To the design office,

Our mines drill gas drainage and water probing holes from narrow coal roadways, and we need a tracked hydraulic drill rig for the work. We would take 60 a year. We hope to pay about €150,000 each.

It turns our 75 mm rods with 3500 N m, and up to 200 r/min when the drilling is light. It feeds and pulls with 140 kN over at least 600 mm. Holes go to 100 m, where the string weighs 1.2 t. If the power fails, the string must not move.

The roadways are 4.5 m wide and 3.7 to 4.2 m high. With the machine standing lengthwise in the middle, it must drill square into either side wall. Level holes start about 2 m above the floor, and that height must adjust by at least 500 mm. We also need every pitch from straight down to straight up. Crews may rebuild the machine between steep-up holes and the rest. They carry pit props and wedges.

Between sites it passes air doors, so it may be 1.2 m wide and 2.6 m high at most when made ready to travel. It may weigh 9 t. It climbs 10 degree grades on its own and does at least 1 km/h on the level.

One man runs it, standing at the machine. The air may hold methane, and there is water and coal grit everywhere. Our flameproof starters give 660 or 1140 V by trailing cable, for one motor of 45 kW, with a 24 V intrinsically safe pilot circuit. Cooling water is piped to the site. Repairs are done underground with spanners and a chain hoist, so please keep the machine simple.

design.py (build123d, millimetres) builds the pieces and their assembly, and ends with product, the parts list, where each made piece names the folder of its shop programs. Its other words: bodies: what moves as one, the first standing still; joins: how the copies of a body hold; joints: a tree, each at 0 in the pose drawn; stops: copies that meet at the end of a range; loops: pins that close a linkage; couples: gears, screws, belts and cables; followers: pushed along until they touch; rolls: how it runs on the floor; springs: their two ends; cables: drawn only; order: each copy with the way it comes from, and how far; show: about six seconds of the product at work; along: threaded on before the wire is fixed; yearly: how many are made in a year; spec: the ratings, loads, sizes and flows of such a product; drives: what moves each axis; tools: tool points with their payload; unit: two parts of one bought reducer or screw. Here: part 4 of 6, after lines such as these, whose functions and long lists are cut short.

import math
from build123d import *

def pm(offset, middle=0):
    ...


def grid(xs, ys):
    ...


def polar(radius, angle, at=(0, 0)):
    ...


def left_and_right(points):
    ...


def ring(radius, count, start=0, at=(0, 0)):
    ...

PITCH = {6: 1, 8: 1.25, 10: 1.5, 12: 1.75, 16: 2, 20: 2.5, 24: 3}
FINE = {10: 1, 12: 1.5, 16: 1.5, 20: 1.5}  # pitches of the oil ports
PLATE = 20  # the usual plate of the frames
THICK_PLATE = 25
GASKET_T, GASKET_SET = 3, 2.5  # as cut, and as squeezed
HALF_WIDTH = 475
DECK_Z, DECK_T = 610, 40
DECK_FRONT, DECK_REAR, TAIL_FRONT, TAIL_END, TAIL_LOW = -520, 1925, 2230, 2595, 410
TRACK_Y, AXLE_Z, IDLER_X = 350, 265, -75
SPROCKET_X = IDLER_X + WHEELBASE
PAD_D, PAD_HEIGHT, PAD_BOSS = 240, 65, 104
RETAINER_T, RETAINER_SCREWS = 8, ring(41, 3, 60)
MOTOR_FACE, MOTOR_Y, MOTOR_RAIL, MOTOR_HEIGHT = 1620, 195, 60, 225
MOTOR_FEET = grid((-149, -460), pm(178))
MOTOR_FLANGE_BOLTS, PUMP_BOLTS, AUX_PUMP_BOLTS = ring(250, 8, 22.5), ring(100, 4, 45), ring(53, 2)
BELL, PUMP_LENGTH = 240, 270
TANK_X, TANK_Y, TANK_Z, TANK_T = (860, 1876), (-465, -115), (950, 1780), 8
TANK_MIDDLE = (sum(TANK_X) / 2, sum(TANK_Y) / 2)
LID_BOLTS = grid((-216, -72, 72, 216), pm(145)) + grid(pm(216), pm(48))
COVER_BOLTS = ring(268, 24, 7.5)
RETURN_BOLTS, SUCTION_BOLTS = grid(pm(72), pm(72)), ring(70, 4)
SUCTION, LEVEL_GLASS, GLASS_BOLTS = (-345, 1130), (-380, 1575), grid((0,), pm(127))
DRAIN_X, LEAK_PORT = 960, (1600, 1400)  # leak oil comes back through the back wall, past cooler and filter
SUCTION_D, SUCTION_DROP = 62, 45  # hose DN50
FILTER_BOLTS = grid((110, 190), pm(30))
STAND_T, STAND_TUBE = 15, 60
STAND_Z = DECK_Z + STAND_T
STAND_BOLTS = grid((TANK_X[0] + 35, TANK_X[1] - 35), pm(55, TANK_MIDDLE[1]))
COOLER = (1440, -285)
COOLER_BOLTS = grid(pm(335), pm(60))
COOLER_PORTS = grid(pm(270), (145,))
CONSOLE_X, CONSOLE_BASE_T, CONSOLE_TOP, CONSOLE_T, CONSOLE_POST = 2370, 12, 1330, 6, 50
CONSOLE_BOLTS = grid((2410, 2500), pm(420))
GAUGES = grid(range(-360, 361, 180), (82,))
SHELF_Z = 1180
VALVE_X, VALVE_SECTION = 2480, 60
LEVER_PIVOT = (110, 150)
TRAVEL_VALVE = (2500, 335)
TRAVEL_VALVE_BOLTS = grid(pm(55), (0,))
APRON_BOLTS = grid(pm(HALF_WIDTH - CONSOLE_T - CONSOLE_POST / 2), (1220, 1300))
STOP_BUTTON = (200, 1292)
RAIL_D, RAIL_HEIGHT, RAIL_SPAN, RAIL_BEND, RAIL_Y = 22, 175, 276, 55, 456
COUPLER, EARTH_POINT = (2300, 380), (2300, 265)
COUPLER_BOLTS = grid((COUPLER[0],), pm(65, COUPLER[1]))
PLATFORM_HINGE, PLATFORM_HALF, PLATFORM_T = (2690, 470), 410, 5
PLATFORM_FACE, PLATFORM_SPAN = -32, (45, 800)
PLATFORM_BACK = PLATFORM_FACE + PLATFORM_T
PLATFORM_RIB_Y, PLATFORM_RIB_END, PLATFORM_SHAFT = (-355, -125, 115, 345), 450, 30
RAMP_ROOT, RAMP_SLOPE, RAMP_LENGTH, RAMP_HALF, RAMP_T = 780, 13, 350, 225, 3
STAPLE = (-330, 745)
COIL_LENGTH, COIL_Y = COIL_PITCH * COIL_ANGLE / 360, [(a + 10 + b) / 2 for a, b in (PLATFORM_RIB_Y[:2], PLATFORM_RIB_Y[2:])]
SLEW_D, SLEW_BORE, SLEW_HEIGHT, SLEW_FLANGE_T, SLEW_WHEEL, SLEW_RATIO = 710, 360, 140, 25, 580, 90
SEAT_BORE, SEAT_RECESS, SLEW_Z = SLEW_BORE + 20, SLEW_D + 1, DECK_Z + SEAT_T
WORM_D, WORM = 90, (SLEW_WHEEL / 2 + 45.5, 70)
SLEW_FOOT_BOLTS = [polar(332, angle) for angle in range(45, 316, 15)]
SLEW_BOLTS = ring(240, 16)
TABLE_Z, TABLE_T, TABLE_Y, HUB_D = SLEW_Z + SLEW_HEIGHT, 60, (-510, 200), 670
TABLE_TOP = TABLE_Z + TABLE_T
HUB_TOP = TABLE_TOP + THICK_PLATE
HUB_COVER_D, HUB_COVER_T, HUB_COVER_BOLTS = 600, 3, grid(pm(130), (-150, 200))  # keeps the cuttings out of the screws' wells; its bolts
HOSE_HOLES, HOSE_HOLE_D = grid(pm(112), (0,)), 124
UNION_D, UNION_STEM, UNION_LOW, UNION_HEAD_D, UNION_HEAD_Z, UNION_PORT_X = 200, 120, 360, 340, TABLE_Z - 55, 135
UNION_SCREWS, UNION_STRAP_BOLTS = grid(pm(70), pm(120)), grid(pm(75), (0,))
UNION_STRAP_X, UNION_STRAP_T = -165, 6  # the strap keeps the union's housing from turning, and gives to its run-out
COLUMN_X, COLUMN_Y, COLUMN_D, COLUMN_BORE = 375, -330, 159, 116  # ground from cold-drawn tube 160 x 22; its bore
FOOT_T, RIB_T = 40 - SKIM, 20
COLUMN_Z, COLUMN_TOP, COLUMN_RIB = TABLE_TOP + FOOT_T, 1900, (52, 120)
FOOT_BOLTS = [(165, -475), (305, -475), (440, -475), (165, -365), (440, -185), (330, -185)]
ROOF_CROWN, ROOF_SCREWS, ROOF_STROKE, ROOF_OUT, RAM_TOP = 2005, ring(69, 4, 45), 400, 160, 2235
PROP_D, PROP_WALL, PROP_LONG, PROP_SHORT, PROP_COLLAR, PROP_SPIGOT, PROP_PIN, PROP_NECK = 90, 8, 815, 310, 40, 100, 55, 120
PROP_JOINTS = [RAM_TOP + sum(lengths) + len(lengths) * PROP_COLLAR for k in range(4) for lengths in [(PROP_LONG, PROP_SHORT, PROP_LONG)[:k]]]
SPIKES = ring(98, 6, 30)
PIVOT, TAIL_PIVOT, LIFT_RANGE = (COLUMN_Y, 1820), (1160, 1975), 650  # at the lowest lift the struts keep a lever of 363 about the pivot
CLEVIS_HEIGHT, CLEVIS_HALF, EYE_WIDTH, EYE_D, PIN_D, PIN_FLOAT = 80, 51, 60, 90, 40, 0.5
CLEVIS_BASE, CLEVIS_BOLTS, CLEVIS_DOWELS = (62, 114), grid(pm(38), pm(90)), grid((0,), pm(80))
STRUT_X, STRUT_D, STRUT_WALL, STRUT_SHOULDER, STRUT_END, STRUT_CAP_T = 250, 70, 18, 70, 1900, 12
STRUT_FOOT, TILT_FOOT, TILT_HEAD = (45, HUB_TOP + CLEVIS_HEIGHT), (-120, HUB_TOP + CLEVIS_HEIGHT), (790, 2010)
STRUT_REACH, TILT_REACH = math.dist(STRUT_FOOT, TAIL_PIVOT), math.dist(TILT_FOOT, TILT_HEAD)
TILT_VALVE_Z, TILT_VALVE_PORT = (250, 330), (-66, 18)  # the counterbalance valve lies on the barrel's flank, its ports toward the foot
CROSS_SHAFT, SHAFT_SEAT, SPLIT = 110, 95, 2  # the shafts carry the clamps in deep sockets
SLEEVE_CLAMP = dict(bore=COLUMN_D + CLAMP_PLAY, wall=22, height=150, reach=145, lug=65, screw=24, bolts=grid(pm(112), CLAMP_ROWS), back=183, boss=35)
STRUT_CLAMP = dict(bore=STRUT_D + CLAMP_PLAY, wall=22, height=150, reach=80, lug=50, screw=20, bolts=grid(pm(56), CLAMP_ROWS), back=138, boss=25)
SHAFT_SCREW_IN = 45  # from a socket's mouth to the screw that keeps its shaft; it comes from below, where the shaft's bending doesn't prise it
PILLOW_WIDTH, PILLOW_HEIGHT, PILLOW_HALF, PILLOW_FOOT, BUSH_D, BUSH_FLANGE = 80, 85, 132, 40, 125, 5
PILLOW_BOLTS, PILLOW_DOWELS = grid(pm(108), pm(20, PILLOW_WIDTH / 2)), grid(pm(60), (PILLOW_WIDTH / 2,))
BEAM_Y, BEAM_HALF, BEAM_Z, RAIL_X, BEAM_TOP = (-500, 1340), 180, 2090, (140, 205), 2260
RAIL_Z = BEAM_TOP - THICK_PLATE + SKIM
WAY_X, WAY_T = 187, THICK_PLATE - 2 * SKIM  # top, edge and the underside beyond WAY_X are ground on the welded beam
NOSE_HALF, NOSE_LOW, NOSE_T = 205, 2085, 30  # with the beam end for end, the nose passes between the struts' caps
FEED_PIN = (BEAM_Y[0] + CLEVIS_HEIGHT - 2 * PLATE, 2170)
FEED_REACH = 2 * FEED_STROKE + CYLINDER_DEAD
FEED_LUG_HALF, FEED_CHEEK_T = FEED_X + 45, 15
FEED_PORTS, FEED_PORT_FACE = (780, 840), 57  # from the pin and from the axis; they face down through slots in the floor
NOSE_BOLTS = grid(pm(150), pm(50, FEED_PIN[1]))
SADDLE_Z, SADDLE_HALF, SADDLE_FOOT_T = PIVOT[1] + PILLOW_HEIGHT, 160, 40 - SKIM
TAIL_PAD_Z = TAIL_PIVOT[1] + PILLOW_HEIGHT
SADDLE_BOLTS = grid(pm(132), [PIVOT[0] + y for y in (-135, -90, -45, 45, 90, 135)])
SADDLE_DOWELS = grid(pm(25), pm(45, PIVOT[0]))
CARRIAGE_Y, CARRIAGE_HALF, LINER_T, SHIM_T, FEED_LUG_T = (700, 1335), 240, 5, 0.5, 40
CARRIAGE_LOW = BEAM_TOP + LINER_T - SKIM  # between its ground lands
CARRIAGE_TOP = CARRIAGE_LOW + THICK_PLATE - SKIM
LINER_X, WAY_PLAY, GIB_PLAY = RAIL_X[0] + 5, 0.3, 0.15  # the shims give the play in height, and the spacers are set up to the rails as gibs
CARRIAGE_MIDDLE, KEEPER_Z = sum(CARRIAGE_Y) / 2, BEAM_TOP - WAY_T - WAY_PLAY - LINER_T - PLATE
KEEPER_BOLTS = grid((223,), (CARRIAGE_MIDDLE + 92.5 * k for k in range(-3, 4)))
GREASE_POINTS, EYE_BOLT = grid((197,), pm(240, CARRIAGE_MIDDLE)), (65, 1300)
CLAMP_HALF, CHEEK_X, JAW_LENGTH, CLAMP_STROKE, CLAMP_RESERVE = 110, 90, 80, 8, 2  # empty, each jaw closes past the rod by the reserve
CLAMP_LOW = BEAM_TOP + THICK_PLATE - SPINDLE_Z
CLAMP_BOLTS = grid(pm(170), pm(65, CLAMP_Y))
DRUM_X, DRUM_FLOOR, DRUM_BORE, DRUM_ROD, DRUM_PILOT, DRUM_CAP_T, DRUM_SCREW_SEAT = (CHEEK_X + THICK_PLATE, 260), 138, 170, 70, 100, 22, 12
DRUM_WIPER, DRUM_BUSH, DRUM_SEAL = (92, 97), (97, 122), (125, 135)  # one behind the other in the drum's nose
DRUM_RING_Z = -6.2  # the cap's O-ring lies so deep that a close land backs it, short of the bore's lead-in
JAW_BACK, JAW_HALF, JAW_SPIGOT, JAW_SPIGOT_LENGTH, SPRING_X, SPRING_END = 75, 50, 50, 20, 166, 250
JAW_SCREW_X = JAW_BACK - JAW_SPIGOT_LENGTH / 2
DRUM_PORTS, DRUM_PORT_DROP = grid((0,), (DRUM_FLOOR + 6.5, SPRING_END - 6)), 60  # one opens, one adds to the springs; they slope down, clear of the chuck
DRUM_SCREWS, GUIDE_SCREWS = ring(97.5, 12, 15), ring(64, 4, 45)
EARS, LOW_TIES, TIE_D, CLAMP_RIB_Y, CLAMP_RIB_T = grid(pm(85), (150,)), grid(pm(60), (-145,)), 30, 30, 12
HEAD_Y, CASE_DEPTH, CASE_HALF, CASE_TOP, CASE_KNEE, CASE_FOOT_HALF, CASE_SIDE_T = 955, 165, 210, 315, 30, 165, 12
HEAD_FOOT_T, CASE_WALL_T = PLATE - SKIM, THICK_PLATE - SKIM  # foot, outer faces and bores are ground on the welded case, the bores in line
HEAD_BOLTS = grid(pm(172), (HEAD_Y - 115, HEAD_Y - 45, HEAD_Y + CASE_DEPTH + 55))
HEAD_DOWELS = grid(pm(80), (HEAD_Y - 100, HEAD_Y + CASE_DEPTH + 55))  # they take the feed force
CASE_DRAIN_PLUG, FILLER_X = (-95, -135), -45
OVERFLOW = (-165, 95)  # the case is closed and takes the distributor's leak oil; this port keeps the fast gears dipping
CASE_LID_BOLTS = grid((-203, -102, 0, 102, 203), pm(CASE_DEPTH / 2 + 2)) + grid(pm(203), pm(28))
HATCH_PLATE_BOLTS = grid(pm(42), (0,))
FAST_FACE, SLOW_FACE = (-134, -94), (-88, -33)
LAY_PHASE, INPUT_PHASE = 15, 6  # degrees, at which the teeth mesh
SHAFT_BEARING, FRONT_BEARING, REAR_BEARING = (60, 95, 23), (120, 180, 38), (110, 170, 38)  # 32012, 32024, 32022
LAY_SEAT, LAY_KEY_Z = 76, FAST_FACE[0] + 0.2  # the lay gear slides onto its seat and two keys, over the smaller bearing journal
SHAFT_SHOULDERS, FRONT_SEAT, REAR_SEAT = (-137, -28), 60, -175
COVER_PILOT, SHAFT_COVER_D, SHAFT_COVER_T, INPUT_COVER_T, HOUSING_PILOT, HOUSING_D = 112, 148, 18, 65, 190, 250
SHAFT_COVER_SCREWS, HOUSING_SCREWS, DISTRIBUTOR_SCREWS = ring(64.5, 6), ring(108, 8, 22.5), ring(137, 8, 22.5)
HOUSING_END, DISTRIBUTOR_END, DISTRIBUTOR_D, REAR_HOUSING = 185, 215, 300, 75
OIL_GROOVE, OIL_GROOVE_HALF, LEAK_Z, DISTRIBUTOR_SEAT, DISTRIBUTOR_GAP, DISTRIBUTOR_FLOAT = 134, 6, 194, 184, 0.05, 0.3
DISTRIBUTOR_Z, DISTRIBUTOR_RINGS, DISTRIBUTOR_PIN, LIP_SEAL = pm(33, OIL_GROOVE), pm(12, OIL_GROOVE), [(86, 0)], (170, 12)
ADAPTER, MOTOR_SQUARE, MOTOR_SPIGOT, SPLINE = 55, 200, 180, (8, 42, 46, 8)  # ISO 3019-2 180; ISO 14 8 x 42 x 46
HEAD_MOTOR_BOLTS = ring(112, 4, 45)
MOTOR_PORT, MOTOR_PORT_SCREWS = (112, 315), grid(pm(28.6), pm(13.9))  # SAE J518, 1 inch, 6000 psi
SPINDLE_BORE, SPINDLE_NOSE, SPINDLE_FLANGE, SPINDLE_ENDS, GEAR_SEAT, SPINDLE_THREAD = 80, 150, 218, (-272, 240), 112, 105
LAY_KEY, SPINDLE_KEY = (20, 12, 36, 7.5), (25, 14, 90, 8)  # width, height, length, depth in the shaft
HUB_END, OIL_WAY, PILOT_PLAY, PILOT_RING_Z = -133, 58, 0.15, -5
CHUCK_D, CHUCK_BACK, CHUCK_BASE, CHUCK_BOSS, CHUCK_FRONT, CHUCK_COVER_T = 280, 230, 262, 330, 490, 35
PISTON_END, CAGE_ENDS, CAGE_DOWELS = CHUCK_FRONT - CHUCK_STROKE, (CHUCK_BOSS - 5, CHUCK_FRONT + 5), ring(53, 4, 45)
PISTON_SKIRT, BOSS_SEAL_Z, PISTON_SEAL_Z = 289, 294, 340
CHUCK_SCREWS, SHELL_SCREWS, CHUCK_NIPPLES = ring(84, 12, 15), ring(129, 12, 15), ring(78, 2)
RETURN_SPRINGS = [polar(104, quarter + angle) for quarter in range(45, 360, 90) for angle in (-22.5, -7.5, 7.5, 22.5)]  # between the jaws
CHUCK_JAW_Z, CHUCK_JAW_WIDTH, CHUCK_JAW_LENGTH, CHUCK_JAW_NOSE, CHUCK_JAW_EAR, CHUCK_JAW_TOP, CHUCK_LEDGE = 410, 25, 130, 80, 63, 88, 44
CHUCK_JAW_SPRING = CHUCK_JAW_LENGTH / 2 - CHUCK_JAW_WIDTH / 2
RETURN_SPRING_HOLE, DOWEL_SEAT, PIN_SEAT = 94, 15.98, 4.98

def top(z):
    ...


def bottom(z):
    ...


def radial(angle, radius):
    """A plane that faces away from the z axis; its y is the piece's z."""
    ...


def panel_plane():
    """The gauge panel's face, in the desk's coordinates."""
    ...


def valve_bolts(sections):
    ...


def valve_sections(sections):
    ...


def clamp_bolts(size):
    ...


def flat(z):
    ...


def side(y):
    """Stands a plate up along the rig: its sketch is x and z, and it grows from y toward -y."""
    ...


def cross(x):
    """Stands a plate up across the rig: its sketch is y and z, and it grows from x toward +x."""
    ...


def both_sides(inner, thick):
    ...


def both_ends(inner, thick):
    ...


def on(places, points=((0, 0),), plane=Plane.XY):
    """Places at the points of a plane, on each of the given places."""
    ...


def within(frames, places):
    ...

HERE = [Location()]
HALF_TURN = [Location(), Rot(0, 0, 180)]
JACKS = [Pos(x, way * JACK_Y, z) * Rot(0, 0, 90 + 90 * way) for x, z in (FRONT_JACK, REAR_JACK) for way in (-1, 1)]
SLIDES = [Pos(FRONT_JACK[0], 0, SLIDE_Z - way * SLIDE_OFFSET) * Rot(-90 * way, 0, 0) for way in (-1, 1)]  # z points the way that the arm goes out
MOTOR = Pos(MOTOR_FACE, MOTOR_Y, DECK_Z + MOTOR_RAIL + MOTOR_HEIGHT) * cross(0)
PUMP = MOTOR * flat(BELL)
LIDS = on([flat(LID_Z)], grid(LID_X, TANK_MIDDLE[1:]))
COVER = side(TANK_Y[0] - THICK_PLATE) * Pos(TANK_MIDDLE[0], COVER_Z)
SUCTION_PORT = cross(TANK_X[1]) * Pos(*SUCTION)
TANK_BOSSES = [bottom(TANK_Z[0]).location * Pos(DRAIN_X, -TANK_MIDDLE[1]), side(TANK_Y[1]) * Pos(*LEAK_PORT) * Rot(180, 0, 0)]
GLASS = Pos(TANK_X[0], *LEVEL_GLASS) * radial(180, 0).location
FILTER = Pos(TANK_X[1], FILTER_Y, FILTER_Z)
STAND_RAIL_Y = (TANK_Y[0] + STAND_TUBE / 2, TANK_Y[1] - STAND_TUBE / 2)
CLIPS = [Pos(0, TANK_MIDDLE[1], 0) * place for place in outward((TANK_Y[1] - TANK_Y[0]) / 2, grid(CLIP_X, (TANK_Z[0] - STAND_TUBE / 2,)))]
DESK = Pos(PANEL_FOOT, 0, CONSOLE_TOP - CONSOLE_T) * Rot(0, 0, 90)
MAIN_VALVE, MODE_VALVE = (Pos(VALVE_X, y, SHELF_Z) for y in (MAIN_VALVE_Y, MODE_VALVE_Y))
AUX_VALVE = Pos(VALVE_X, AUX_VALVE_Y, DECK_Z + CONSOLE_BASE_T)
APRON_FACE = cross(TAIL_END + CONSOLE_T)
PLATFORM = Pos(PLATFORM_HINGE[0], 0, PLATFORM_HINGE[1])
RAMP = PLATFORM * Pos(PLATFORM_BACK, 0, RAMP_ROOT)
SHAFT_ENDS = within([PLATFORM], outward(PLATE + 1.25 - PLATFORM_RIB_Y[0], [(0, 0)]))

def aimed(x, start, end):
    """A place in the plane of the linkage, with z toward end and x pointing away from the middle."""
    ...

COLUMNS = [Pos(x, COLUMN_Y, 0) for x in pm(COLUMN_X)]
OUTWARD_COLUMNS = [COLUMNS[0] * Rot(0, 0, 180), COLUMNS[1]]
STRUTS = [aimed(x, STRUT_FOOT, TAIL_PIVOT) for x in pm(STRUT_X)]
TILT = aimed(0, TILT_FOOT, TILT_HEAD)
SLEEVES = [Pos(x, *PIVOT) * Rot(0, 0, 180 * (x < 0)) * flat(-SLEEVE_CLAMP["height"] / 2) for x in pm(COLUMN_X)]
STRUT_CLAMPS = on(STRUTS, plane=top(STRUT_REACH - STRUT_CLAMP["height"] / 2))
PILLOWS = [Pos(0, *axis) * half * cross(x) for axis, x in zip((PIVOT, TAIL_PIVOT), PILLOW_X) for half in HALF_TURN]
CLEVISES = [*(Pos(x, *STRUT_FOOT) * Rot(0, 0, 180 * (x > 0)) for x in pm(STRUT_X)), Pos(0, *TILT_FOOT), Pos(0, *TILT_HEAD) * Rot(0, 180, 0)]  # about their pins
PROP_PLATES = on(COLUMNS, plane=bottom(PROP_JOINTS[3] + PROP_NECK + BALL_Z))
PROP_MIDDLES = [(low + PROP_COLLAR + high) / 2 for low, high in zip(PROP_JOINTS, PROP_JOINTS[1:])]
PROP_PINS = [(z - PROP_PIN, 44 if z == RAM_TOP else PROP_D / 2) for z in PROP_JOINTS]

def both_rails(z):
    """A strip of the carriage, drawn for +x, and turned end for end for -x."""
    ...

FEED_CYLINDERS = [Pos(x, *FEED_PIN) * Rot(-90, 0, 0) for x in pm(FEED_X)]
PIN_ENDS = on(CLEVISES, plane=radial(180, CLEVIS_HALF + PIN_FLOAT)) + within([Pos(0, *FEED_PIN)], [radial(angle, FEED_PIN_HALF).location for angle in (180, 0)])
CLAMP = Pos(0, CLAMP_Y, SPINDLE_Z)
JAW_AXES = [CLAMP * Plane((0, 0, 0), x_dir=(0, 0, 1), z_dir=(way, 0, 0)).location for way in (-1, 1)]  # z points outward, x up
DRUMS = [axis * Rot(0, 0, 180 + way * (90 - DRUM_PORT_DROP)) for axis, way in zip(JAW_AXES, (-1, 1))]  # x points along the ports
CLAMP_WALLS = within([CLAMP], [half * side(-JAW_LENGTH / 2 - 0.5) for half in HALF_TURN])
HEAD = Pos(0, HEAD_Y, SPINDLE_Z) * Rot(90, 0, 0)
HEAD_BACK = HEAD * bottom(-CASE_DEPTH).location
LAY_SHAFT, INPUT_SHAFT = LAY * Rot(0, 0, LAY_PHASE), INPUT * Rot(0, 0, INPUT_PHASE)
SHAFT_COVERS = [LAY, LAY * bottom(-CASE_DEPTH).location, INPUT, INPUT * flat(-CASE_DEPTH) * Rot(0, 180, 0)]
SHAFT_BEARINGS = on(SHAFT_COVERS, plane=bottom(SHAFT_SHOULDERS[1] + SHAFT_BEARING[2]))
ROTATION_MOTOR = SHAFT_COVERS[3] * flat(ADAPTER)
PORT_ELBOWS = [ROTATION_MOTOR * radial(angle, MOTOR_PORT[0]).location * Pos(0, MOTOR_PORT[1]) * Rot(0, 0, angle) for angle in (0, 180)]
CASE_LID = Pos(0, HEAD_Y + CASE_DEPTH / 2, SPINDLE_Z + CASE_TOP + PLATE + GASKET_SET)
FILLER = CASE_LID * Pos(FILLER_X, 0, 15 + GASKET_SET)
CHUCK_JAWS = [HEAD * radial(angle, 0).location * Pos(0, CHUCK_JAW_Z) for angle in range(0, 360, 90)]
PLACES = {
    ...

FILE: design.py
    "Motor bolt": on([MOTOR], [(y, x) for x, y in MOTOR_FEET], radial(90, 28 - MOTOR_HEIGHT)),
    "Bell bolt": on([MOTOR], MOTOR_FLANGE_BOLTS, top(20)),
    "Bell nut": on([MOTOR], MOTOR_FLANGE_BOLTS, bottom(-27)),
    "Pump screw": on([PUMP], PUMP_BOLTS, top(22)),
    "Auxiliary pump screw": on([PUMP], AUX_PUMP_BOLTS, top(PUMP_LENGTH + 15)),
    # Tank
    "Stand base": [flat(DECK_Z)],
    "Stand leg": on([flat(STAND_Z)], [(x, y) for y in STAND_RAIL_Y for x in (TANK_X[0] + STAND_TUBE / 2, TANK_X[1] - STAND_TUBE / 2)]),
    "Stand rail": on([cross(TANK_X[0])], grid(STAND_RAIL_Y, (TANK_Z[0] - STAND_TUBE / 2,))),
    "Rail sleeve": on(CLIPS, plane=top(-STAND_TUBE)),
    "Stand sill": on([cross(TANK_X[0] + STAND_TUBE)], grid(STAND_RAIL_Y, (STAND_Z + 20,))),
    "Tank trough": [Pos(*TANK_MIDDLE, TANK_Z[0]) * Rot(0, 0, 90)],
    "Tank cover wall": [side(TANK_Y[0] + TANK_T)],
    "Tank back wall": [side(TANK_Y[1])],
    "Tank baffle": [cross(1690)],
    "Tank top": [flat(TANK_Z[1])],
    "Cover ring": [COVER * flat(-THICK_PLATE)],
    "Suction ring": [SUCTION_PORT],
    "Tank boss": TANK_BOSSES,
    "Tank clip": CLIPS,
    "Filter bracket": [FILTER * Rot(0, 0, 90)],
    "Filter rib": [FILTER * side(5)],
    "Gusset": [PLATFORM * Pos(PLATFORM_BACK, y, z) * Rot(-90, 0, 0) for y, z in ((335, PLATFORM_SPAN[1] - 20), (275, 620), (385, 560))],
    "Cover gasket": [COVER],
    "Tank cover": [COVER * flat(GASKET_SET)],
    "Lid gasket": on(LIDS, plane=top(-GASKET_SET)),
    "Filter lid": LIDS[:1],
    "Breather lid": LIDS[1:],
    "Return filter": [LIDS[0] * flat(10)],
    "Breather": [LIDS[1] * Pos(20, 0, 10)],
    "Suction filter": [SUCTION_PORT * flat(THICK_PLATE)],
    "Pressure filter": [FILTER],
    "Level glass": [GLASS],
    "Drain plug": [TANK_BOSSES[0] * flat(PLATE), *on([HEAD], [CASE_DRAIN_PLUG]), HEAD * Pos(*CASE_DRAIN_PLUG, -CASE_DEPTH) * Rot(180, 0, 0)],
    "Oil cooler": [Pos(*COOLER, STAND_Z)],
    "Water valve": on([Pos(*COOLER, STAND_Z)], COOLER_PORTS, radial(270, 95)),
    "Stand bolt": on([flat(STAND_Z)], STAND_BOLTS),
    "Cooler bolt": on([Pos(*COOLER, STAND_Z + 12)], COOLER_BOLTS),
    "Clip bolt": on(CLIPS[:2], plane=top(10)) + on(CLIPS[2:], plane=bottom(-STAND_TUBE)),
    "Clip nut": on(CLIPS[:2], plane=bottom(-STAND_TUBE)) + on(CLIPS[2:], plane=top(10)),
    "Cover bolt": on([COVER], COVER_BOLTS, top(GASKET_SET + TANK_T)),
    "Lid bolt": on(LIDS, LID_BOLTS, top(10)),
    "Return filter bolt": on(LIDS[:1], RETURN_BOLTS, top(26)),
    "Suction filter screw": on([SUCTION_PORT], SUCTION_BOLTS, top(THICK_PLATE + 14)),
    "Pressure filter bolt": on([FILTER], FILTER_BOLTS, top(10)),
    "Level glass nut": on([GLASS], GLASS_BOLTS, bottom(-TANK_T)),
    # Console
    "Console base": [flat(DECK_Z)],
    "Console side": both_sides(HALF_WIDTH - CONSOLE_T, CONSOLE_T),
    "Console post": [Pos(TAIL_END - CONSOLE_POST / 2, y, DECK_Z + CONSOLE_BASE_T) for y, _ in APRON_BOLTS[::2]],
    "Console shelf": [flat(SHELF_Z - 10)],
    "Console desk": [DESK],
    "Grab rail": [Pos(TAIL_END - RAIL_SPAN / 2 - 12, y, CONSOLE_TOP) for y in pm(RAIL_Y)],
    "Console apron": [cross(TAIL_END)],
    "Staple": [Pos(TAIL_END + CONSOLE_T, STAPLE[0], PLATFORM_HINGE[1] + STAPLE[1] - 5) * Rot(0, 0, -90)],
    "Gauge": on([DESK], GAUGES, panel_plane()),
    "Gauge dial": on([DESK], GAUGES, panel_plane()),
    "Gauge nut": on(on([DESK], GAUGES, panel_plane()), plane=bottom(-CONSOLE_T)),
    "Main valve": [MAIN_VALVE],
    "Main lever": on([MAIN_VALVE], grid(LEVER_PIVOT[:1], valve_sections(3)), top(LEVER_PIVOT[1])),
    "Mode valve": [MODE_VALVE],
    "Mode lever": [MODE_VALVE * Pos(LEVER_PIVOT[0], 0, LEVER_PIVOT[1])],
    "Travel valve": [Pos(*TRAVEL_VALVE, CONSOLE_TOP)],
    "Travel lever": [Pos(TRAVEL_VALVE[0], y, CONSOLE_TOP + 30) for y in pm(22, TRAVEL_VALVE[1])],
    "Auxiliary valve": [AUX_VALVE],
    "Stop button": [APRON_FACE * Pos(*STOP_BUTTON)],
    "Stop button nut": [APRON_FACE * Pos(*STOP_BUTTON, -CONSOLE_T - 6)],
    "Supply coupler": [Pos(*COUPLER, DECK_Z)],
    "Earth lug": [Pos(*EARTH_POINT, DECK_Z)],
    "Earth bolt": [Pos(*EARTH_POINT, DECK_Z + 2)],
    "Console bolt": on([flat(DECK_Z + CONSOLE_BASE_T)], CONSOLE_BOLTS),
    "Apron bolt": on([APRON_FACE], APRON_BOLTS),
    "Valve bolt": on([MAIN_VALVE], valve_bolts(3), bottom(-10)) + on([MODE_VALVE], valve_bolts(1), bottom(-10)),
    "Auxiliary valve bolt": on([AUX_VALVE], valve_bolts(8), top(15)),
    "Travel valve screw": on([Pos(*TRAVEL_VALVE, CONSOLE_TOP + 12)], TRAVEL_VALVE_BOLTS),
    "Travel valve nut": on([Pos(*TRAVEL_VALVE, CONSOLE_TOP)], TRAVEL_VALVE_BOLTS, bottom(-CONSOLE_T)),
    "Coupler bolt": on([flat(DECK_Z + 12)], COUPLER_BOLTS),
    # Folding platform
    "Platform lug": within([PLATFORM], both_sides(1 - PLATFORM_RIB_Y[0], PLATE)),
    "Platform stop": [Pos(TAIL_END + 30, 0, PLATFORM_HINGE[1] - PLATFORM_FACE + 20) * side(0)],
    "Platform shaft": [PLATFORM * side(0)],
    "Platform spring": [PLATFORM * side(y) for y in COIL_Y],
    "Platform plate": [PLATFORM * cross(PLATFORM_FACE)],
    "Platform rib": [PLATFORM * side(y + 10) for y in PLATFORM_RIB_Y],
    "Platform tie": [PLATFORM * Pos(PLATFORM_BACK + 17.5, 0, PLATFORM_RIB_END + 5) * side(0)],
    "Ramp stringer": within([RAMP], both_sides(RAMP_HALF - 8, 8)),
    "Ramp plate": [RAMP * Rot(0, -RAMP_SLOPE, 0)],
    "Ramp foot": on([RAMP * Rot(0, -RAMP_SLOPE, 0)], grid((RAMP_LENGTH - 18,), pm(RAMP_HALF - 10)), top(RAMP_T)),
    "Platform shelf": [PLATFORM * Pos(PLATFORM_BACK, 335, PLATFORM_SPAN[1] - 20)],
    "Lock pin": [PLATFORM * Pos(PLATFORM_BACK + 6.2, STAPLE[0], PLATFORM_SPAN[1] - 60)],
    "Platform washer": SHAFT_ENDS,
    "Platform bolt": on(SHAFT_ENDS, plane=top(3)),
    # Turntable
    "Slew seat": [flat(DECK_Z)],
    "Slew housing": [flat(SLEW_Z)],
    "Slew ring": [flat(SLEW_Z)],
    "Slew worm": [side(0) * Pos(WORM[0], SLEW_Z + WORM[1])],
    "Slew foot screw": on([flat(SLEW_Z + SLEW_FLANGE_T)], SLEW_FOOT_BOLTS),
    "Union housing": HERE,
    "Union rotor": HERE,
    "Union screw": on(HERE, UNION_SCREWS, bottom(UNION_HEAD_Z)),
    "Union strap": [bottom(UNION_LOW).location * Rot(0, 0, 90)],
    "Union strap bolt": on(HERE, UNION_STRAP_BOLTS, bottom(UNION_LOW - UNION_STRAP_T)),
    "Table": [flat(TABLE_Z)],
    "Table screw": on([flat(TABLE_TOP)], SLEW_BOLTS),
    "Hub plate": [flat(TABLE_TOP)],
    "Hub cover": [flat(HUB_TOP)],
    "Hub cover bolt": on([flat(HUB_TOP + HUB_COVER_T)], HUB_COVER_BOLTS),
    "Column foot": [flat(TABLE_TOP)],
    "Left column foot": [flat(TABLE_TOP)],
    "Column": on(OUTWARD_COLUMNS, plane=top(COLUMN_Z)),
    "Column rib": within(COLUMNS, [Rot(0, 0, angle) * Pos(COLUMN_D / 2, 0, COLUMN_Z) * side(RIB_T / 2) for angle in range(45, 360, 90)]),
    "Column collar": on(COLUMNS, plane=top(COLUMN_Z + COLUMN_RIB[1])),
    "Column bolt": on([flat(COLUMN_Z)], left_and_right(FOOT_BOLTS)),
    # Roof props
    "Roof barrel": COLUMNS,
    "Roof ram": COLUMNS,
    "Roof barrel bolt": on(COLUMNS, ROOF_SCREWS, top(ROOF_CROWN)),
    "Prop spigot": within(COLUMNS, [flat(z) for z in PROP_JOINTS[:3]]),
    "Long prop": within(COLUMNS, [flat(z + PROP_COLLAR) for z in PROP_JOINTS[0:3:2]]),
    "Short prop": on(COLUMNS, plane=top(PROP_JOINTS[1] + PROP_COLLAR)),
    "Handle": within(COLUMNS, [radial(angle, PROP_D / 2).location * Pos(0, z) * Rot(0, 0, 90) for z in PROP_MIDDLES for angle in (90, 270)]) + within(STRUTS,
        [radial(180, STRUT_D / 2).location * Pos(0, z) * Rot(0, 0, 90) for z in (190, 920)]),
    "Prop head": on(COLUMNS, plane=top(PROP_JOINTS[3])),
    "Prop plate": PROP_PLATES,
    "Spike": on(PROP_PLATES, SPIKES, bottom(0)),
    "Prop plate screw": on(PROP_PLATES, RETAINER_SCREWS, top(PAD_HEIGHT + RETAINER_T)),
    "Prop bolt": within(OUTWARD_COLUMNS, [radial(0, radius).location * Pos(0, z) for z, radius in PROP_PINS]),
    "Prop nut": within(OUTWARD_COLUMNS, [radial(180, radius).location * Pos(0, z) for z, radius in PROP_PINS]),
    # Linkage
    "Clevis base": on(CLEVISES, plane=top(-CLEVIS_HEIGHT)),
    "Clevis lug": within(CLEVISES, both_ends(CLEVIS_HALF - PLATE, PLATE)),
    "Clevis bolt": on(CLEVISES[:3], CLEVIS_BOLTS, top(PLATE - CLEVIS_HEIGHT)),
    "Beam clevis bolt": on(CLEVISES[3:], CLEVIS_BOLTS, top(PLATE - CLEVIS_HEIGHT)),
    "Clevis dowel": on(CLEVISES[:3], CLEVIS_DOWELS, top(PLATE - CLEVIS_HEIGHT - 70)),
    "Beam clevis dowel": on(CLEVISES[3:], CLEVIS_DOWELS, top(-CLEVIS_HEIGHT - PLATE)),
    "Clevis pin": within(CLEVISES, [cross(CLEVIS_HALF)]),
    "Pin washer": PIN_ENDS,
    "Pin bolt": on(PIN_ENDS, plane=top(6)),
    "Tilt barrel": [TILT],
    "Tilt rod": [TILT],
    "Strut eye": within(STRUTS, [cross(-EYE_WIDTH / 2)]),
    "Strut cap": within(STRUTS, [flat(STRUT_SHOULDER), flat(STRUT_END)]),
    "Strut": on(STRUTS, plane=top(STRUT_SHOULDER + STRUT_CAP_T)),
    "Sleeve body": SLEEVES,
    "Sleeve cap": SLEEVES,
    "Sleeve bolt": on(SLEEVES, clamp_bolts(SLEEVE_CLAMP), radial(0, SPLIT + SLEEVE_CLAMP["lug"])),
    "Strut clamp": STRUT_CLAMPS,
    "Strut clamp cap": STRUT_CLAMPS,
    "Strut clamp screw": on(STRUT_CLAMPS, clamp_bolts(STRUT_CLAMP), radial(0, SPLIT + STRUT_CLAMP["lug"])),
    "Pitch shaft": [Pos(0, *PIVOT) * cross(0)],
    "Tail shaft": [aimed(0, STRUT_FOOT, TAIL_PIVOT) * flat(STRUT_REACH) * cross(0)],
    "Shaft screw": [place for halves, size in ((SLEEVES, SLEEVE_CLAMP), (STRUT_CLAMPS, STRUT_CLAMP))
        for place in on(halves, [(SHAFT_SCREW_IN - size["back"], 0)], bottom(0))],
    "Pillow block": PILLOWS,
    "Pivot bush": PILLOWS,
    "Pillow screw": on(PILLOWS[:2], PILLOW_BOLTS, radial(270, PILLOW_FOOT - PILLOW_HEIGHT)),
    "Tail pillow screw": on(PILLOWS[2:], PILLOW_BOLTS, radial(270, PILLOW_FOOT - PILLOW_HEIGHT)),
    "Pillow dowel": on(PILLOWS[:2], PILLOW_DOWELS, radial(90, PILLOW_HEIGHT - 20)),
    "Tail pillow dowel": on(PILLOWS[2:], PILLOW_DOWELS, radial(90, PILLOW_HEIGHT - 20)),
    # Feed beam
    "Beam floor": [flat(BEAM_Z)],
    "Beam web": both_ends(BEAM_HALF - PLATE, PLATE),
    "Beam rail": [flat(RAIL_Z)],
    "Left beam rail": [flat(RAIL_Z)],
    "Beam cover": [flat(RAIL_Z)],
    "Beam strap": [flat(RAIL_Z)],
    "Beam end": [side(BEAM_Y[1] + PLATE)],
    "Beam flange": [side(BEAM_Y[0])],
    "Nose plate": [side(BEAM_Y[0] - PLATE)],
    "Nose lug": within(FEED_CYLINDERS, both_ends(CLEVIS_HALF - PLATE, PLATE)),
    "Nose bolt": on([side(BEAM_Y[0] - PLATE - NOSE_T)], NOSE_BOLTS),
    "Saddle foot": [flat(SADDLE_Z)],
    "Saddle cheek": on(both_ends(BEAM_HALF - PLATE, PLATE), [(PIVOT[0], 0)]),
    "Saddle web": [side(PIVOT[0] + PLATE / 2)],
    "Saddle top": [flat(BEAM_Z - THICK_PLATE)],
    "Saddle bolt": [Pos(*point, BEAM_Z - THICK_PLATE) * Rot(180, 0, 0) for point in SADDLE_BOLTS],
    "Saddle dowel": on([flat(BEAM_Z - 20)], SADDLE_DOWELS),
    "Tail pad": [flat(TAIL_PAD_Z)],
    "Feed barrel": FEED_CYLINDERS,
    "Feed rod": FEED_CYLINDERS,
    "Feed adaptor": on(FEED_CYLINDERS, grid((0,), FEED_PORTS), radial(90, FEED_PORT_FACE)),
    "Feed pin": [Pos(0, *FEED_PIN) * cross(0)],
    "Rod nut": on(FEED_CYLINDERS, plane=top(FEED_REACH + FEED_LUG_T)),
    # Carriage
    "Carriage plate": [flat(CARRIAGE_LOW)],
    "Feed lug": [side(FEED_PIN[0] + FEED_REACH + FEED_LUG_T)],
    "Feed cheek": on(both_ends(FEED_LUG_HALF, FEED_CHEEK_T), [(FEED_PIN[0] + FEED_REACH, 0)]),
    "Head dowel": on([flat(CARRIAGE_TOP - 22)], HEAD_DOWELS),
    "Liner": both_rails(BEAM_TOP),
    "Guide spacer": both_rails(BEAM_TOP - WAY_T),
    "Guide shim": both_rails(BEAM_TOP - WAY_T - WAY_PLAY),
    "Keeper liner": both_rails(KEEPER_Z + PLATE),
    "Keeper": both_rails(KEEPER_Z),
    "Keeper bolt": on([flat(CARRIAGE_TOP)], left_and_right(KEEPER_BOLTS)),
    "Way nipple": [Pos(*point, z) * Rot(angle, 0, 0) for z, angle in ((CARRIAGE_TOP, 0), (KEEPER_Z, 180)) for point in left_and_right(GREASE_POINTS)],
    "Eye bolt": [Pos(*EYE_BOLT, CARRIAGE_TOP)],
    # Rod clamp
    "Clamp base": [flat(BEAM_TOP)],
    "Clamp cheek": within([CLAMP], both_ends(CHEEK_X, THICK_PLATE)),
    "Clamp wall": CLAMP_WALLS,
    "Clamp tie": on([CLAMP * side(0)], EARS + LOW_TIES),
    "Clamp rib": within([CLAMP], [half * Pos(DRUM_X[0], y, CLAMP_LOW) * side(CLAMP_RIB_T / 2) for half in HALF_TURN[::-1] for y in pm(CLAMP_RIB_Y)]),
    "Clamp bolt": on([flat(BEAM_TOP + THICK_PLATE)], CLAMP_BOLTS),
    "Rod guide": on(CLAMP_WALLS, plane=top(THICK_PLATE)),
    "Rod guide screw": on(CLAMP_WALLS, GUIDE_SCREWS, top(THICK_PLATE + 12)),
    "Clamp drum": DRUMS,
    "Drum cap": on(DRUMS, plane=top(DRUM_X[1])),
    "Drum O-ring": on(DRUMS, plane=top(DRUM_X[1] + DRUM_RING_Z)),
    "Drum screw": on(DRUMS, DRUM_SCREWS, top(DRUM_X[1] + DRUM_CAP_T - DRUM_SCREW_SEAT)),
    "Clamp piston": JAW_AXES,
    "Clamp jaw": JAW_AXES,
    "Jaw screw": on(JAW_AXES, [(0, JAW_SCREW_X)], radial(0, JAW_HALF)),
    "Disc springs": on(DRUMS, plane=top(SPRING_X)),
    "Clamp rod seal": on(DRUMS, plane=top(DRUM_SEAL[0] + 0.5)),
    "Clamp bush": on(DRUMS, plane=top(DRUM_BUSH[0])),
    "Clamp wiper": on(DRUMS, plane=top(DRUM_WIPER[0])),
    "Clamp piston seal": on(DRUMS, plane=top(SPRING_X - 14.5)),
    "Hose fitting": on(DRUMS, DRUM_PORTS, radial(0, 110)) + on([HEAD], [(0, LEAK_Z)], radial(180, DISTRIBUTOR_D / 2)),
    # Rotary head
    "Head foot": [flat(CARRIAGE_TOP)],
    "Case wall": [HEAD * flat(-CASE_WALL_T)],
    "Rear case wall": [HEAD * flat(-CASE_DEPTH)],
    "Case side": [HEAD * Plane((way * CASE_HALF, CASE_KNEE, -CASE_DEPTH / 2), x_dir=(0, 0, -way), z_dir=(-way, 0, 0)).location for way in (-1, 1)],
    "Case flange": [CASE_LID * flat(-PLATE - GASKET_SET)],
    "Head rib": [Pos(x, y, CARRIAGE_TOP + HEAD_FOOT_T) * Rot(0, 0, angle) * side(6) for y, angle in ((HEAD_Y, -90), (HEAD_Y + CASE_DEPTH, 90)) for x in pm(135)],
    "Case lid": [CASE_LID],
    "Case gasket": [CASE_LID * flat(-GASKET_SET)],
    "Filler gasket": [FILLER * flat(-GASKET_SET)],
    "Filler plate": [FILLER],
    "Case lid bolt": on([CASE_LID], CASE_LID_BOLTS, top(15)),
    "Filler bolt": on([FILLER], HATCH_PLATE_BOLTS, top(12)),
    "Head bolt": on([flat(CARRIAGE_TOP + HEAD_FOOT_T)], HEAD_BOLTS),
    "Shaft cover": SHAFT_COVERS[:2],
    "Input cover": SHAFT_COVERS[2:3],
    "Motor adapter": SHAFT_COVERS[3:],
    "Cover shim": SHAFT_COVERS,
    "Cover O-ring": on(SHAFT_COVERS, plane=top(PILOT_RING_Z)),
    "Housing O-ring": on([HEAD, HEAD_BACK], plane=top(PILOT_RING_Z)),
    "Distributor O-ring": [HEAD * flat(HOUSING_END + PILOT_RING_Z)],
    "Seal cover O-ring": [HEAD_BACK * flat(REAR_HOUSING + PILOT_RING_Z)],
    "Copper ring": on(SHAFT_COVERS[3:], SHAFT_COVER_SCREWS, top(ADAPTER - 23)),
    "Shaft cover screw": on(SHAFT_COVERS[:2], SHAFT_COVER_SCREWS, top(SHAFT_COVER_T)),
    "Adapter screw": on(SHAFT_COVERS[3:], SHAFT_COVER_SCREWS, top(ADAPTER - 22)),
    "Input cover screw": on(SHAFT_COVERS[2:3], SHAFT_COVER_SCREWS, top(INPUT_COVER_T)),
    "Front housing": [HEAD],
    "Housing screw": on([HEAD], HOUSING_SCREWS, top(HOUSING_END - 27)),
    "Distributor": [HEAD],
    "Distributor cover": [HEAD],
    "Distributor pin": on([HEAD], DISTRIBUTOR_PIN, top(DISTRIBUTOR_Z[1] - 4)),
    "Distributor seal": within([HEAD], [flat(z) for z in DISTRIBUTOR_RINGS]),
    "Distributor screw": on([HEAD], DISTRIBUTOR_SCREWS, top(DISTRIBUTOR_END - 13)),
    "Rotary seal": [HEAD * flat(DISTRIBUTOR_END - LIP_SEAL[1])],
    "Rear housing": [HEAD_BACK],
    "Seal cover": [HEAD_BACK * flat(REAR_HOUSING)],
    "Spindle seal": [HEAD_BACK * flat(REAR_HOUSING - 3)],
    "Rear housing screw": on([HEAD_BACK], HOUSING_SCREWS, top(REAR_HOUSING + 15)),
    "Lube filter": on([HEAD], [(0, OIL_GROOVE)], radial(90, HOUSING_D / 2)),
    "Overflow valve": [HEAD * Pos(*OVERFLOW, -CASE_DEPTH) * Rot(180, 0, 0)],
    "Input pinion": [INPUT_SHAFT],
    "Lay shaft": [LAY_SHAFT],
    "Lay gear": [LAY_SHAFT],
    "Spindle gear": [HEAD],
    "Spindle": [HEAD],
    "Spindle spacer": [HEAD * flat(REAR_SEAT - 1.5)],
    "Lay key": within([LAY_SHAFT], [radial(angle, LAY_SEAT / 2 - LAY_KEY[3]).location * Pos(0, LAY_KEY_Z) for angle in (0, 180)]),
    "Lay spacer": [LAY_SHAFT * flat(SHAFT_SHOULDERS[0])],
    "Spindle key": within([HEAD], [radial(angle, GEAR_SEAT / 2 - SPINDLE_KEY[3]).location * Pos(0, (HUB_END + SLOW_FACE[1]) / 2) for angle in (0, 180)]),
    "Locknut": [HEAD * bottom(REAR_SEAT - REAR_BEARING[2]).location],
    "Shaft bearing cup": SHAFT_BEARINGS,
    "Shaft bearing cone": SHAFT_BEARINGS,
    "Front bearing cup": [HEAD * flat(FRONT_SEAT)],
    "Front bearing cone": [HEAD * flat(FRONT_SEAT)],
    "Rear bearing cup": [HEAD * bottom(REAR_SEAT).location],
    "Rear bearing cone": [HEAD * bottom(REAR_SEAT).location],
    "Rotation motor": [ROTATION_MOTOR],

    "Rotation shaft": [ROTATION_MOTOR * Rot(0, 0, -INPUT_PHASE)],
    "Rotation motor screw": on([ROTATION_MOTOR], HEAD_MOTOR_BOLTS, top(22)),
    "Port elbow": PORT_ELBOWS,
    "Port screw": on(PORT_ELBOWS, MOTOR_PORT_SCREWS, top(62)),
    # Chuck
    "Chuck body": [HEAD],
    "Cage dowel": on([HEAD], CAGE_DOWELS, top(CAGE_ENDS[0] - 24)),
    "Jaw cage": [HEAD],
    "Chuck shell": [HEAD],
    "Chuck piston": [HEAD],
    "Chuck cover": [HEAD],
    "Chuck jaw": CHUCK_JAWS,
    "Jaw spring": on(CHUCK_JAWS, grid((0,), pm(CHUCK_JAW_SPRING)), top(CHUCK_LEDGE)),
    "Return spring": on([HEAD], RETURN_SPRINGS, top(PISTON_END - RETURN_SPRING_HOLE)),
    "Chuck O-ring": [HEAD * flat(CHUCK_BASE + 7.5)],
    "Boss seal": [HEAD * flat(BOSS_SEAL_Z + 0.5)],
    "Chuck piston seal": [HEAD * flat(PISTON_SEAL_Z + 0.5)],
    "Oil way O-ring": on([HEAD], [polar(OIL_WAY, 0)], top(SPINDLE_ENDS[1] + 0.75)),
    "Chuck screw": on([HEAD], CHUCK_SCREWS, top(CHUCK_BOSS - 32)),
    "Shell screw": on([HEAD], SHELL_SCREWS, bottom(CHUCK_BACK)),
    "Chuck cover screw": on([HEAD], SHELL_SCREWS, top(CHUCK_FRONT + CHUCK_COVER_T)),
    "Chuck nipple": on([HEAD], CHUCK_NIPPLES, top(CHUCK_FRONT + CHUCK_COVER_T)),
}


S235, S355, C45, ALLOY, CASE_STEEL = "mild steel S235", "structural steel S355", "steel C45", "alloy steel 42CrMo4", "case-hardening steel 16MnCr5"
GREY, DARK, SILVER, YELLOW, RED, WHITE, GREEN, CYAN = (f"{colour} paint"
    for colour in ("#8b8f96", "#2b2c2e", "#b4b8cc", "#dcd800", "#d80808", "#f4f4f4", "#62d072", "#7fe0e0"))
UP, DOWN, FRONT, REAR, NEAR, FAR = (0, 0, 1), (0, 0, -1), (-1, 0, 0), (1, 0, 0), (0, -1, 0), (0, 1, 0)


def copies(name, piece):
    return [place * piece for place in PLACES[name]]


def each(*names):
    return [f"{name}-{k + 1}" for name in names for k in range(len(PLACES[name]))]


def nth(k, count, *names):
    """The copies that belong to the k-th of count like units."""
    return [copy for name in names for share in [len(PLACES[name]) // count] for copy in each(name)[k * share:(k + 1) * share]]


def place_of(copy):
    name, _, number = copy.rpartition("-")
    return PLACES[name][int(number) - 1]


def way_of(place, way=UP):
    return tuple(round(v, 5) + 0 for v in (place * Pos(*way)).position - place.position)


def spot(place, *point):
    return [round(v, 3) for v in (place * Pos(*point)).position]


def made(folder, material, finish, **words):
    return {"folder": folder, "material": material, "finish": finish, **words}


def bought(name, finish, grams, material="steel", **words):
    return {"bought": name, "material": material, "finish": finish, "grams": grams, **words}


def threads(d, depth, points=((0, 0),), plane=Plane.XY, pitch=None, male=False):
    return [{"male": male, "d": d, "pitch": pitch or PITCH[d], "from": spot(place, 0, 0, 0), "to": spot(place, 0, 0, -depth)} for place in on(HERE, points, plane)]


def port(d, depth, points=((0, 0),), plane=Plane.XY, male=True):
    return threads(d, depth, points, plane, FINE[d], male)


def join(how, base, *names):
    """Joins the copies of each name, in equal shares, to the copies of base."""
    return [[copy, mate, how] for name in names for k, mate in enumerate(each(base)) for copy in nth(k, len(PLACES[base]), name)]


def put(names, way=None, travel=400, **words):
    names = [names] if isinstance(names, str) else list(names)
    return {"put": names, **({"from": way, "travel": travel} if way else {}), **words}


def fit(names, way=UP, travel=200):
    """Puts copies in along an axis of their own (a screw's is z): one step for each direction, or for each copy where room is short."""
    if travel < 200:
        return [put(copy, way_of(place_of(copy), way), travel) for copy in names]
    ways = dict.fromkeys(way_of(place_of(copy), way) for copy in names)
    return [put([copy for copy in names if way_of(place_of(copy), way) == direction], direction, travel) for direction in ways]


def group(name, *steps):
    return {"group": name, "steps": list(steps)}


def joint(kind, name, base, moves, place, way=UP, **words):
    return {"name": name, "type": kind, "on": base, "moves": moves, "at": spot(place, 0, 0, 0), "axis": way_of(place, way), **words}


def drive(name, fixed, moving, rated, peak, speed, **words):
    return {"joint": name, "by": [fixed, moving], "rated": rated, "peak": peak, "speed": speed, **words}


TRAVEL_DRIVE = "hydraulic travel motor with planetary gearbox and spring brake, 7500 N m"
SLIDE_CYLINDER = "hydraulic cylinder 40/25 x 220, 210 bar"
JACK_NAMES = ("front left jack", "front right jack", "rear left jack", "rear right jack")
FLANKS = ("left", "right")
JACK_FIXED = ("Jack barrel", "Jack cap", "Jack saddle", "Jack flange", "Jack gland", "Jack rod seal", "Jack wiper", "Jack O-ring", "Jack lock", "Pipe elbow", "Jack bolt")


def jack_steps(k):
    def mine(*names):
        return nth(k, 4, *names)

    inward = way_of(JACKS[k], FAR)
    return [
        group(f"ram {k + 1}", put(mine("Jack rod")), put(mine("Piston O-ring"), UP), put(mine("Jack piston"), UP), put(mine("Jack piston seal"), UP)),
        group(f"gland {k + 1}", put(mine("Jack gland")), put(mine("Jack rod seal"), DOWN), put(mine("Jack wiper"), DOWN), put(mine("Jack O-ring"), UP)),
        group(f"jack {k + 1}", put(mine("Jack barrel")), put(mine("Jack cap"), UP), put(mine("Jack saddle"), inward), put(mine("Jack flange"), inward),
              put(f"@ram {k + 1}", DOWN), put(f"@gland {k + 1}", DOWN), put(mine("Jack foot"), DOWN), *fit([f"Ball retainer-{k + 1}"], FRONT),
              *fit(mine("Foot screw"), travel=21), *fit(mine("Jack lock", "Pipe elbow"))),
        put(f"@jack {k + 1}", way_of(JACKS[k], NEAR)), *fit(mine("Jack bolt"))]


def track_steps(k):
    def mine(*names):
        return nth(k, 2, *names)

    out = (NEAR, FAR)[k]
    return [
        group(f"idler {k + 1}", put(mine("Idler yoke", "Idler wheel")), put(mine("Track tensioner"), REAR), put(mine("Spring abutment"), REAR)),
        put(f"@idler {k + 1}", path=[(-235, 0, 0), (0, 0, -500)]),
        *(put(pair, DOWN) for pair in zip(mine("Roller shaft"), mine("Roller shell"))),
        put(mine("Carrier shaft", "Carrier shell"), path=[(150, 0, 40), [400 * v for v in out]]), *fit(mine("Track frame bolt")),
        put(mine("Travel motor", "Travel hub"), out), *fit(mine("Travel motor screw")), put(mine("Sprocket"), out), *fit(mine("Sprocket screw")),
        put(mine("Sprocket guard"), out), *fit(mine("Guard bolt"), travel=30),
        put(mine("Track chain"), in_place="opened"), put(mine("Track hatch", "Wear plate"), out), *fit(mine("Hatch bolt", "Wear plate bolt"))]


def slide_steps(k):
    def mine(*names):
        return nth(k, 2, *names)

    out = way_of(SLIDES[k])
    return [group(f"arm {k + 1}", put(mine("Slide plate")), *fit(mine("Slide arm"), DOWN)), put(mine("Slide barrel", "Slide rod"), out), *fit(mine("Slide bolt")),
        *fit(mine("Slide nut"), travel=35), put(f"@arm {k + 1}", out), *fit(mine("Slide rod screw"))]


MAIN_MOTOR = "flameproof motor 225M B35, 45 kW, 1480 r/min, 660/1140 V, 49/28 A"
GAUGE_NAME = "glycerine pressure gauge 100, 0 to 400 bar, back entry M16 x 1.5"
MAIN_PUMP = "load-sensing axial piston pump 85 mL/r, 250 bar, with power limiter"
MAIN_VALVE_NAME = ("load-sensing lever valve, 3 sections, 130 L/min, 250 bar, spring centred, with port relief valves, a hand-set reducing valve for the feed "
    "and a shuttle for a second valve's load signal; in the feed lines, relief valves of 87 bar for feed and 30 bar for pull, which a padlocked cock shuts out")
# When the pump stops, the clamp's disc springs press its oil through the second check valve to the chuck, which so holds until the clamp has closed
MODE_VALVE_NAME = ("lever selector valve for chuck and clamp, 250 bar, four detents, own drain, with a reducing valve that gives the clamp's two lines 100 bar, "
    "a check valve in the supply and a second one for flow back past the reducing valve")
TRAVEL_VALVE_NAME = "load-sensing twin lever travel valve with signal shuttle, 2 x 60 L/min, 250 bar, spring centred"
LEVERS = {"rotation lever": "Main lever-1", "feed lever": "Main lever-2", "fast feed lever": "Main lever-3", "mode lever": "Mode lever-1", "left lever": "Travel lever-1",
    "right lever": "Travel lever-2"}


SLEW_DRIVE = "heavy slewing drive 21 inch, double ball race for 280 kN m of tilting, worm gearbox 90:1 with orbit motor 250 mL/r"
ROTARY_UNION = "hydraulic rotary union, 12 passages DN6 to DN19, 250 bar"
ROOF_CYLINDER = "hydraulic roof cylinder 100/88 x 400 with holding valve that yields at 80 bar"
TILT_CYLINDER = "hydraulic cylinder 80/50 x 600 with counterbalance valve, dry bushes for 40 mm pins, 210 bar"
PROP_HANDLES, STRUT_HANDLES = each("Handle")[:12], each("Handle")[12:]
COLUMN_FEET = each("Left column foot", "Column foot")
PROP_TUBES = [[f"Long prop-{2 * k + 1}", f"Short prop-{k + 1}", f"Long prop-{2 * k + 2}"] for k in range(2)]


def clevis(k):
    return [f"Clevis base-{k + 1}", *nth(k, 4, "Clevis lug")]


def clevis_pin(k):
    return [f"{name}-{k + 1}" for name in ("Clevis pin", "Pin washer", "Pin bolt")]


def clevis_steps(k):
    base, *lugs = clevis(k)
    return [group(f"clevis {k + 1}", put(base), *fit(lugs, FAR)), put(f"@clevis {k + 1}", way_of(CLEVISES[k]))]


def pin_steps(k):
    return [step for copy in clevis_pin(k) for step in fit([copy])]


def column_steps(k):
    def mine(*names):
        return nth(k, 2, *names)

    return [group(f"column {k + 1}", put(COLUMN_FEET[k]), put(mine("Column"), UP), put(mine("Column rib"), UP), put(mine("Column collar"), UP)),
        put(f"@column {k + 1}", UP), *fit(mine("Column bolt"))]


def prop_steps(k):
    def mine(*names):
        return nth(k, 2, *names)

    steps = [put(mine("Roof barrel", "Roof ram"), UP), *fit(mine("Roof barrel bolt"))]
    for n, tube in enumerate(PROP_TUBES[k]):
        steps += [group(f"prop {3 * k + n + 1}", put(tube), put(mine("Prop spigot")[n], DOWN), *fit(PROP_HANDLES[6 * k + 2 * n:][:2])), put(f"@prop {3 * k + n + 1}", UP)]
    steps += [group(f"prop top {k + 1}", put(mine("Prop head")), put(mine("Prop plate"), UP), *fit([f"Ball retainer-{k + 5}"], FRONT),
        *fit(mine("Prop plate screw"), travel=21), *fit(mine("Spike"))), put(f"@prop top {k + 1}", UP)]
    return steps + fit(mine("Prop bolt"), travel=115) + fit(mine("Prop nut"), travel=25)


def pivot_steps(k, shaft, bodies, dowels):
    """A cross shaft with its two pillow blocks and clamp bodies"""
    blocks, bushes = nth(k, 2, "Pillow block"), nth(k, 2, "Pivot bush")
    return group(f"pivot {k + 1}", put(shaft), *fit(blocks), *fit(bushes), *fit(each(dowels)), *fit(each(bodies), REAR), *fit(nth(k, 2, "Shaft screw")))


def strut_steps(k):
    def mine(*names):
        return nth(k, 2, *names)

    foot, head = mine("Strut cap")
    return [*clevis_steps(k), *fit(nth(k, 3, "Clevis bolt")),
            group(f"strut {k + 1}", put(mine("Strut")), *fit([foot], DOWN), *fit([head]), put(mine("Strut eye"), way_of(STRUTS[k], DOWN)), *fit(STRUT_HANDLES[2 * k:][:2])),
            put(f"@strut {k + 1}", path=[way_of(STRUTS[k], (0, 0, 130)), way_of(STRUTS[k], (400, 0, 0))]), *pin_steps(k), *fit(mine("Strut clamp cap"), REAR),
            *fit(mine("Strut clamp screw"))]


FEED_CYLINDER = "hydraulic cylinder 80/45 x 700 with pilot-operated check valve, both ports at the gland, 230 bar"
*DRUM_FITTINGS, LEAK_FITTING = each("Hose fitting")
RAILS = each("Left beam rail", "Beam rail")


def drum_steps(k):
    def mine(*names):
        return nth(k, 2, *names)

    out = way_of(DRUMS[k])
    return [group(f"clamp piston {k + 1}", put(mine("Clamp piston")), *fit(mine("Clamp piston seal"))),
            group(f"drum {k + 1}", put(mine("Clamp drum")), *fit(mine("Clamp rod seal"), DOWN), *fit(mine("Clamp bush"), DOWN), *fit(mine("Clamp wiper"), DOWN),
                put(f"@clamp piston {k + 1}", out), *fit(DRUM_FITTINGS[2 * k:][:2])),
            group(f"drum cap {k + 1}", put(mine("Drum cap")), *fit(mine("Drum O-ring"), DOWN)),
            put(f"@drum {k + 1}", out), *fit(mine("Disc springs")), put(f"@drum cap {k + 1}", out), *fit(mine("Drum screw")),
            put(mine("Clamp jaw"), path=[way_of(DRUMS[k], (0, 0, -JAW_SPIGOT_LENGTH - 2)), (0, 0, 300)]),
            put(mine("Jaw screw"), path=[(0, 0, 55), way_of(DRUMS[k], (0, 0, -40)), (0, 0, 200)])]


ROTATION_MOTOR_NAME = "variable bent-axis piston motor 160 mL/r with handwheel and spigot seal, 350 bar"
CASE_WALLS = each("Case wall", "Rear case wall")


def hose(d, *way, finish="black rubber"):
    """way: the corners of its run, each fast to the body named last before it. Corners are rounded to a little over three diameters."""
    corners = []
    for item in way:
        if isinstance(item, str):
            body = item
        else:
            corners.append((body, Vector(*item)))
    runs = [(b[1] - a[1]).normalized() for a, b in zip(corners, corners[1:])]
    through = [(*corners[0], runs[0])]
    for (body, corner), before, after in zip(corners[1:], runs, runs[1:]):
        back = max(3.2 * d * math.tan(math.radians(before.get_angle(after) / 2)), 5)
        through += [(body, corner - before * back, before), (body, corner + after * back, after)]
    return {"d": d, "finish": finish, "through": [[body, [round(v, 1) for v in point], [round(v, 4) for v in run]]
        for body, point, run in [*through, (*corners[-1], runs[-1])]]}


def under_deck(port, drop, y, z):
    """From a valve's port down the well in the tail, to a lane through the cross plates"""
    return ["chassis", port, (drop, *port[1:]), (drop, y, z + 130), (drop, y, z)] if port[2] > 1000 else ["chassis", (port[0], y, port[2]), (drop, y, port[2]),
        (drop, y, z)]


def through_union(d, start, lane, k, top, *onward):
    """A line of two hoses: one to the rotary union's housing, and one from its head, through the k-th of the places in the turntable's two holes"""
    x, y = [*ring(38, 6, 15, HOSE_HOLES[1]), HOSE_HOLES[1], *ring(30, 4, 45, HOSE_HOLES[0])][k]
    drop, z = (2290 + 35 * (k % 2), UPPER_LANES) if x > 0 else (2358, LOWER_LANES)
    way_in = start if isinstance(start, list) else under_deck(start, drop, lane, z)
    return hose(d, *way_in, (UNION_PORT_X, lane, z)), hose(d, "table", (x, y, TABLE_Z), (x, y, top), *onward)


def along_beam(y, x, z):
    """Across under the beam, to a lane along its flank"""
    return ["beam", (60, y, BEAM_Z - 70), (x, y, BEAM_Z - 70), (x, y + 200, z)]


# Between two bodies the hoses hang free
# The two hoses of a jack, slide, roof or tilt cylinder, travel motor or slewing motor are drawn as one
MAIN_PORT_X, AUX_PORT_X, AUX_TOP = VALVE_X - 60, VALVE_X - 45, DECK_Z + CONSOLE_BASE_T + 120
ROTATION_PORTS = sorted(spot(place, -44, 0, 31) for place in PORT_ELBOWS)
TILT_PORT, CHUCK_PORT, PROP_HOSE_Z = spot(TILT, *TILT_VALVE_PORT, TILT_VALVE_Z[0]), spot(place_of("Lube filter-1"), 38, 0, 80), COLUMN_Z + 50
CASE_DRAIN, DRAIN_TEE = spot(ROTATION_MOTOR, 108, 0, 150), (-350, 1100, 2565)
CLAMP_HOSE_Z = 2300  # below the chuck
UPPER_LANES, LOWER_LANES, DRAIN_LANE = 445, 419, 15


def to_drum(fitting, y):
    """From the line that crosses the beam at y, to a drum's port"""
    end, way = (Vector(*v) for v in (spot(place_of(fitting), 0, 0, 24), way_of(place_of(fitting))))
    return [(end.X, y, CLAMP_HOSE_Z), tuple(end + way * ((CLAMP_HOSE_Z - end.Z) / way.Z)), tuple(end)]


HOSES = [
    # Pumps, filters and cooler
    hose(SUCTION_D, "chassis", *(spot(SUCTION_PORT, *polar(r, -SUCTION_DROP), THICK_PLATE + 55) for r in (100, 170)), (2088, -30, 895), (2088, 70, 895)),
    hose(28, "chassis", *(spot(SUCTION_PORT, *polar(80, -SUCTION_DROP), THICK_PLATE + z) for z in (100, 295)), (2196, -60, 895), (2196, 155, 895)),
    hose(28, "chassis", (2088, 320, 895), (2088, 420, 895), (2088, 420, 1110), (1988, 70, 1180), (1988, 70, 1555), (1988, -30, 1555)),
    hose(28, "chassis", (2060, -110, 1500), (2060, -15, 1500), (2060, -15, 1200), (2250, -78, 1200), (MAIN_PORT_X + 5, -78, 1200)),
    hose(32, "chassis", (MAIN_PORT_X + 5, -300, 1200), (2290, -300, 1200), (2290, -290, 800), (1750, -290, 800)),
    hose(32, "chassis", (1200, -190, 760), (1200, -80, 760), (1112, -80, 1912), (1112, -220, 1912)),
    hose(18, "chassis", (2196, 235, 895), (2196, 300, 895), (2310, 300, 895), (2470, 95, 895), (2470, 95, AUX_TOP)),
    hose(18, "chassis", (2470, -335, AUX_TOP), (2470, -335, 810), (1750, -335, 810)),
    # Leak oil of the main pump and the mode valve's own drain, which keeps back pressure off the chuck
    hose(20, "chassis", (1930, 115, 895), (1930, -60, 895), (1930, -60, 1130), (1700, 0, 1290), (1700, 0, LEAK_PORT[1])),
    hose(14, "chassis", (MAIN_PORT_X + 5, 15, 1200), (2370, 15, 1200), (2150, 20, 1260), (1850, 20, 1350), (1730, 0, LEAK_PORT[1])),
    # Load signals from main valve to pump and from travel valve to main valve, the travel valve's supply and return, the mode valve's supply, and the gauges' lines
    hose(8, "chassis", (2050, MOTOR_Y, 1045), (2050, MOTOR_Y, 1100), (2370, -30, 1100), (2370, -30, 1200), (2470, -30, 1200), (2470, -60, 1200)),
    hose(8, "chassis", (*TRAVEL_VALVE, 1240), (*TRAVEL_VALVE, 1205), (2565, 250, 1205), (2565, -30, 1205), (2505, -30, 1205), (2505, -60, 1205)),
    hose(22, "chassis", (2470, -80, 1220), (2470, -80, 1295), (2320, -80, 1295), (2320, 290, 1295), (2470, 310, 1295)),
    hose(28, "chassis", (TRAVEL_VALVE[0], 295, 1256), (TRAVEL_VALVE[0], 180, 1256), (2235, 180, 1230), (2235, 60, 1150), (2235, -220, 1150), (2290, -297, 1080)),
    hose(12, "chassis", (2470, 35, AUX_TOP), (2470, 35, 1000), (2360, 115, 1080), (2360, 115, 1200), (MAIN_PORT_X + 5, 115, 1200)),
    *(hose(6, "chassis", spot(gauge, 0, 0, -34), bend, (*bend[:2], 1260), (2370, y, 1260), (MAIN_PORT_X, y, 1260))
      for gauge, y in zip(PLACES["Gauge"], (-272, -215, -165, -110, 45)) for bend in [spot(gauge, 0, 0, -70)]),
    # Tracks, slewing motor, jacks and slides
    *(hose(22, *under_deck((2460, TRAVEL_VALVE[1], 1258 + 25 * k), 2328 - 28 * k, 100 + 25 * k, 520), (1890, 100 + 25 * k, 520), (1800, way * 165, 520),
        (1800, way * 165, AXLE_Z), (SPROCKET_X + 60, way * 130, AXLE_Z)) for k, way in enumerate((-1, 1))),
    *(hose(12, "chassis", (x, way * 172, AXLE_Z + 90), (x, way * 172, 502), (x, DRAIN_LANE, 502), (x, DRAIN_LANE, UPPER_LANES))  # the travel motors' case drains
        for way in (-1, 1) for x in [SPROCKET_X + 30 * way]),
    hose(16, "chassis", (AUX_PORT_X, -230, 670), (2200, -230, 670), (2100, -65, 625), (760, -65, 625), (600, 295, 685), (410, 295, 685)),
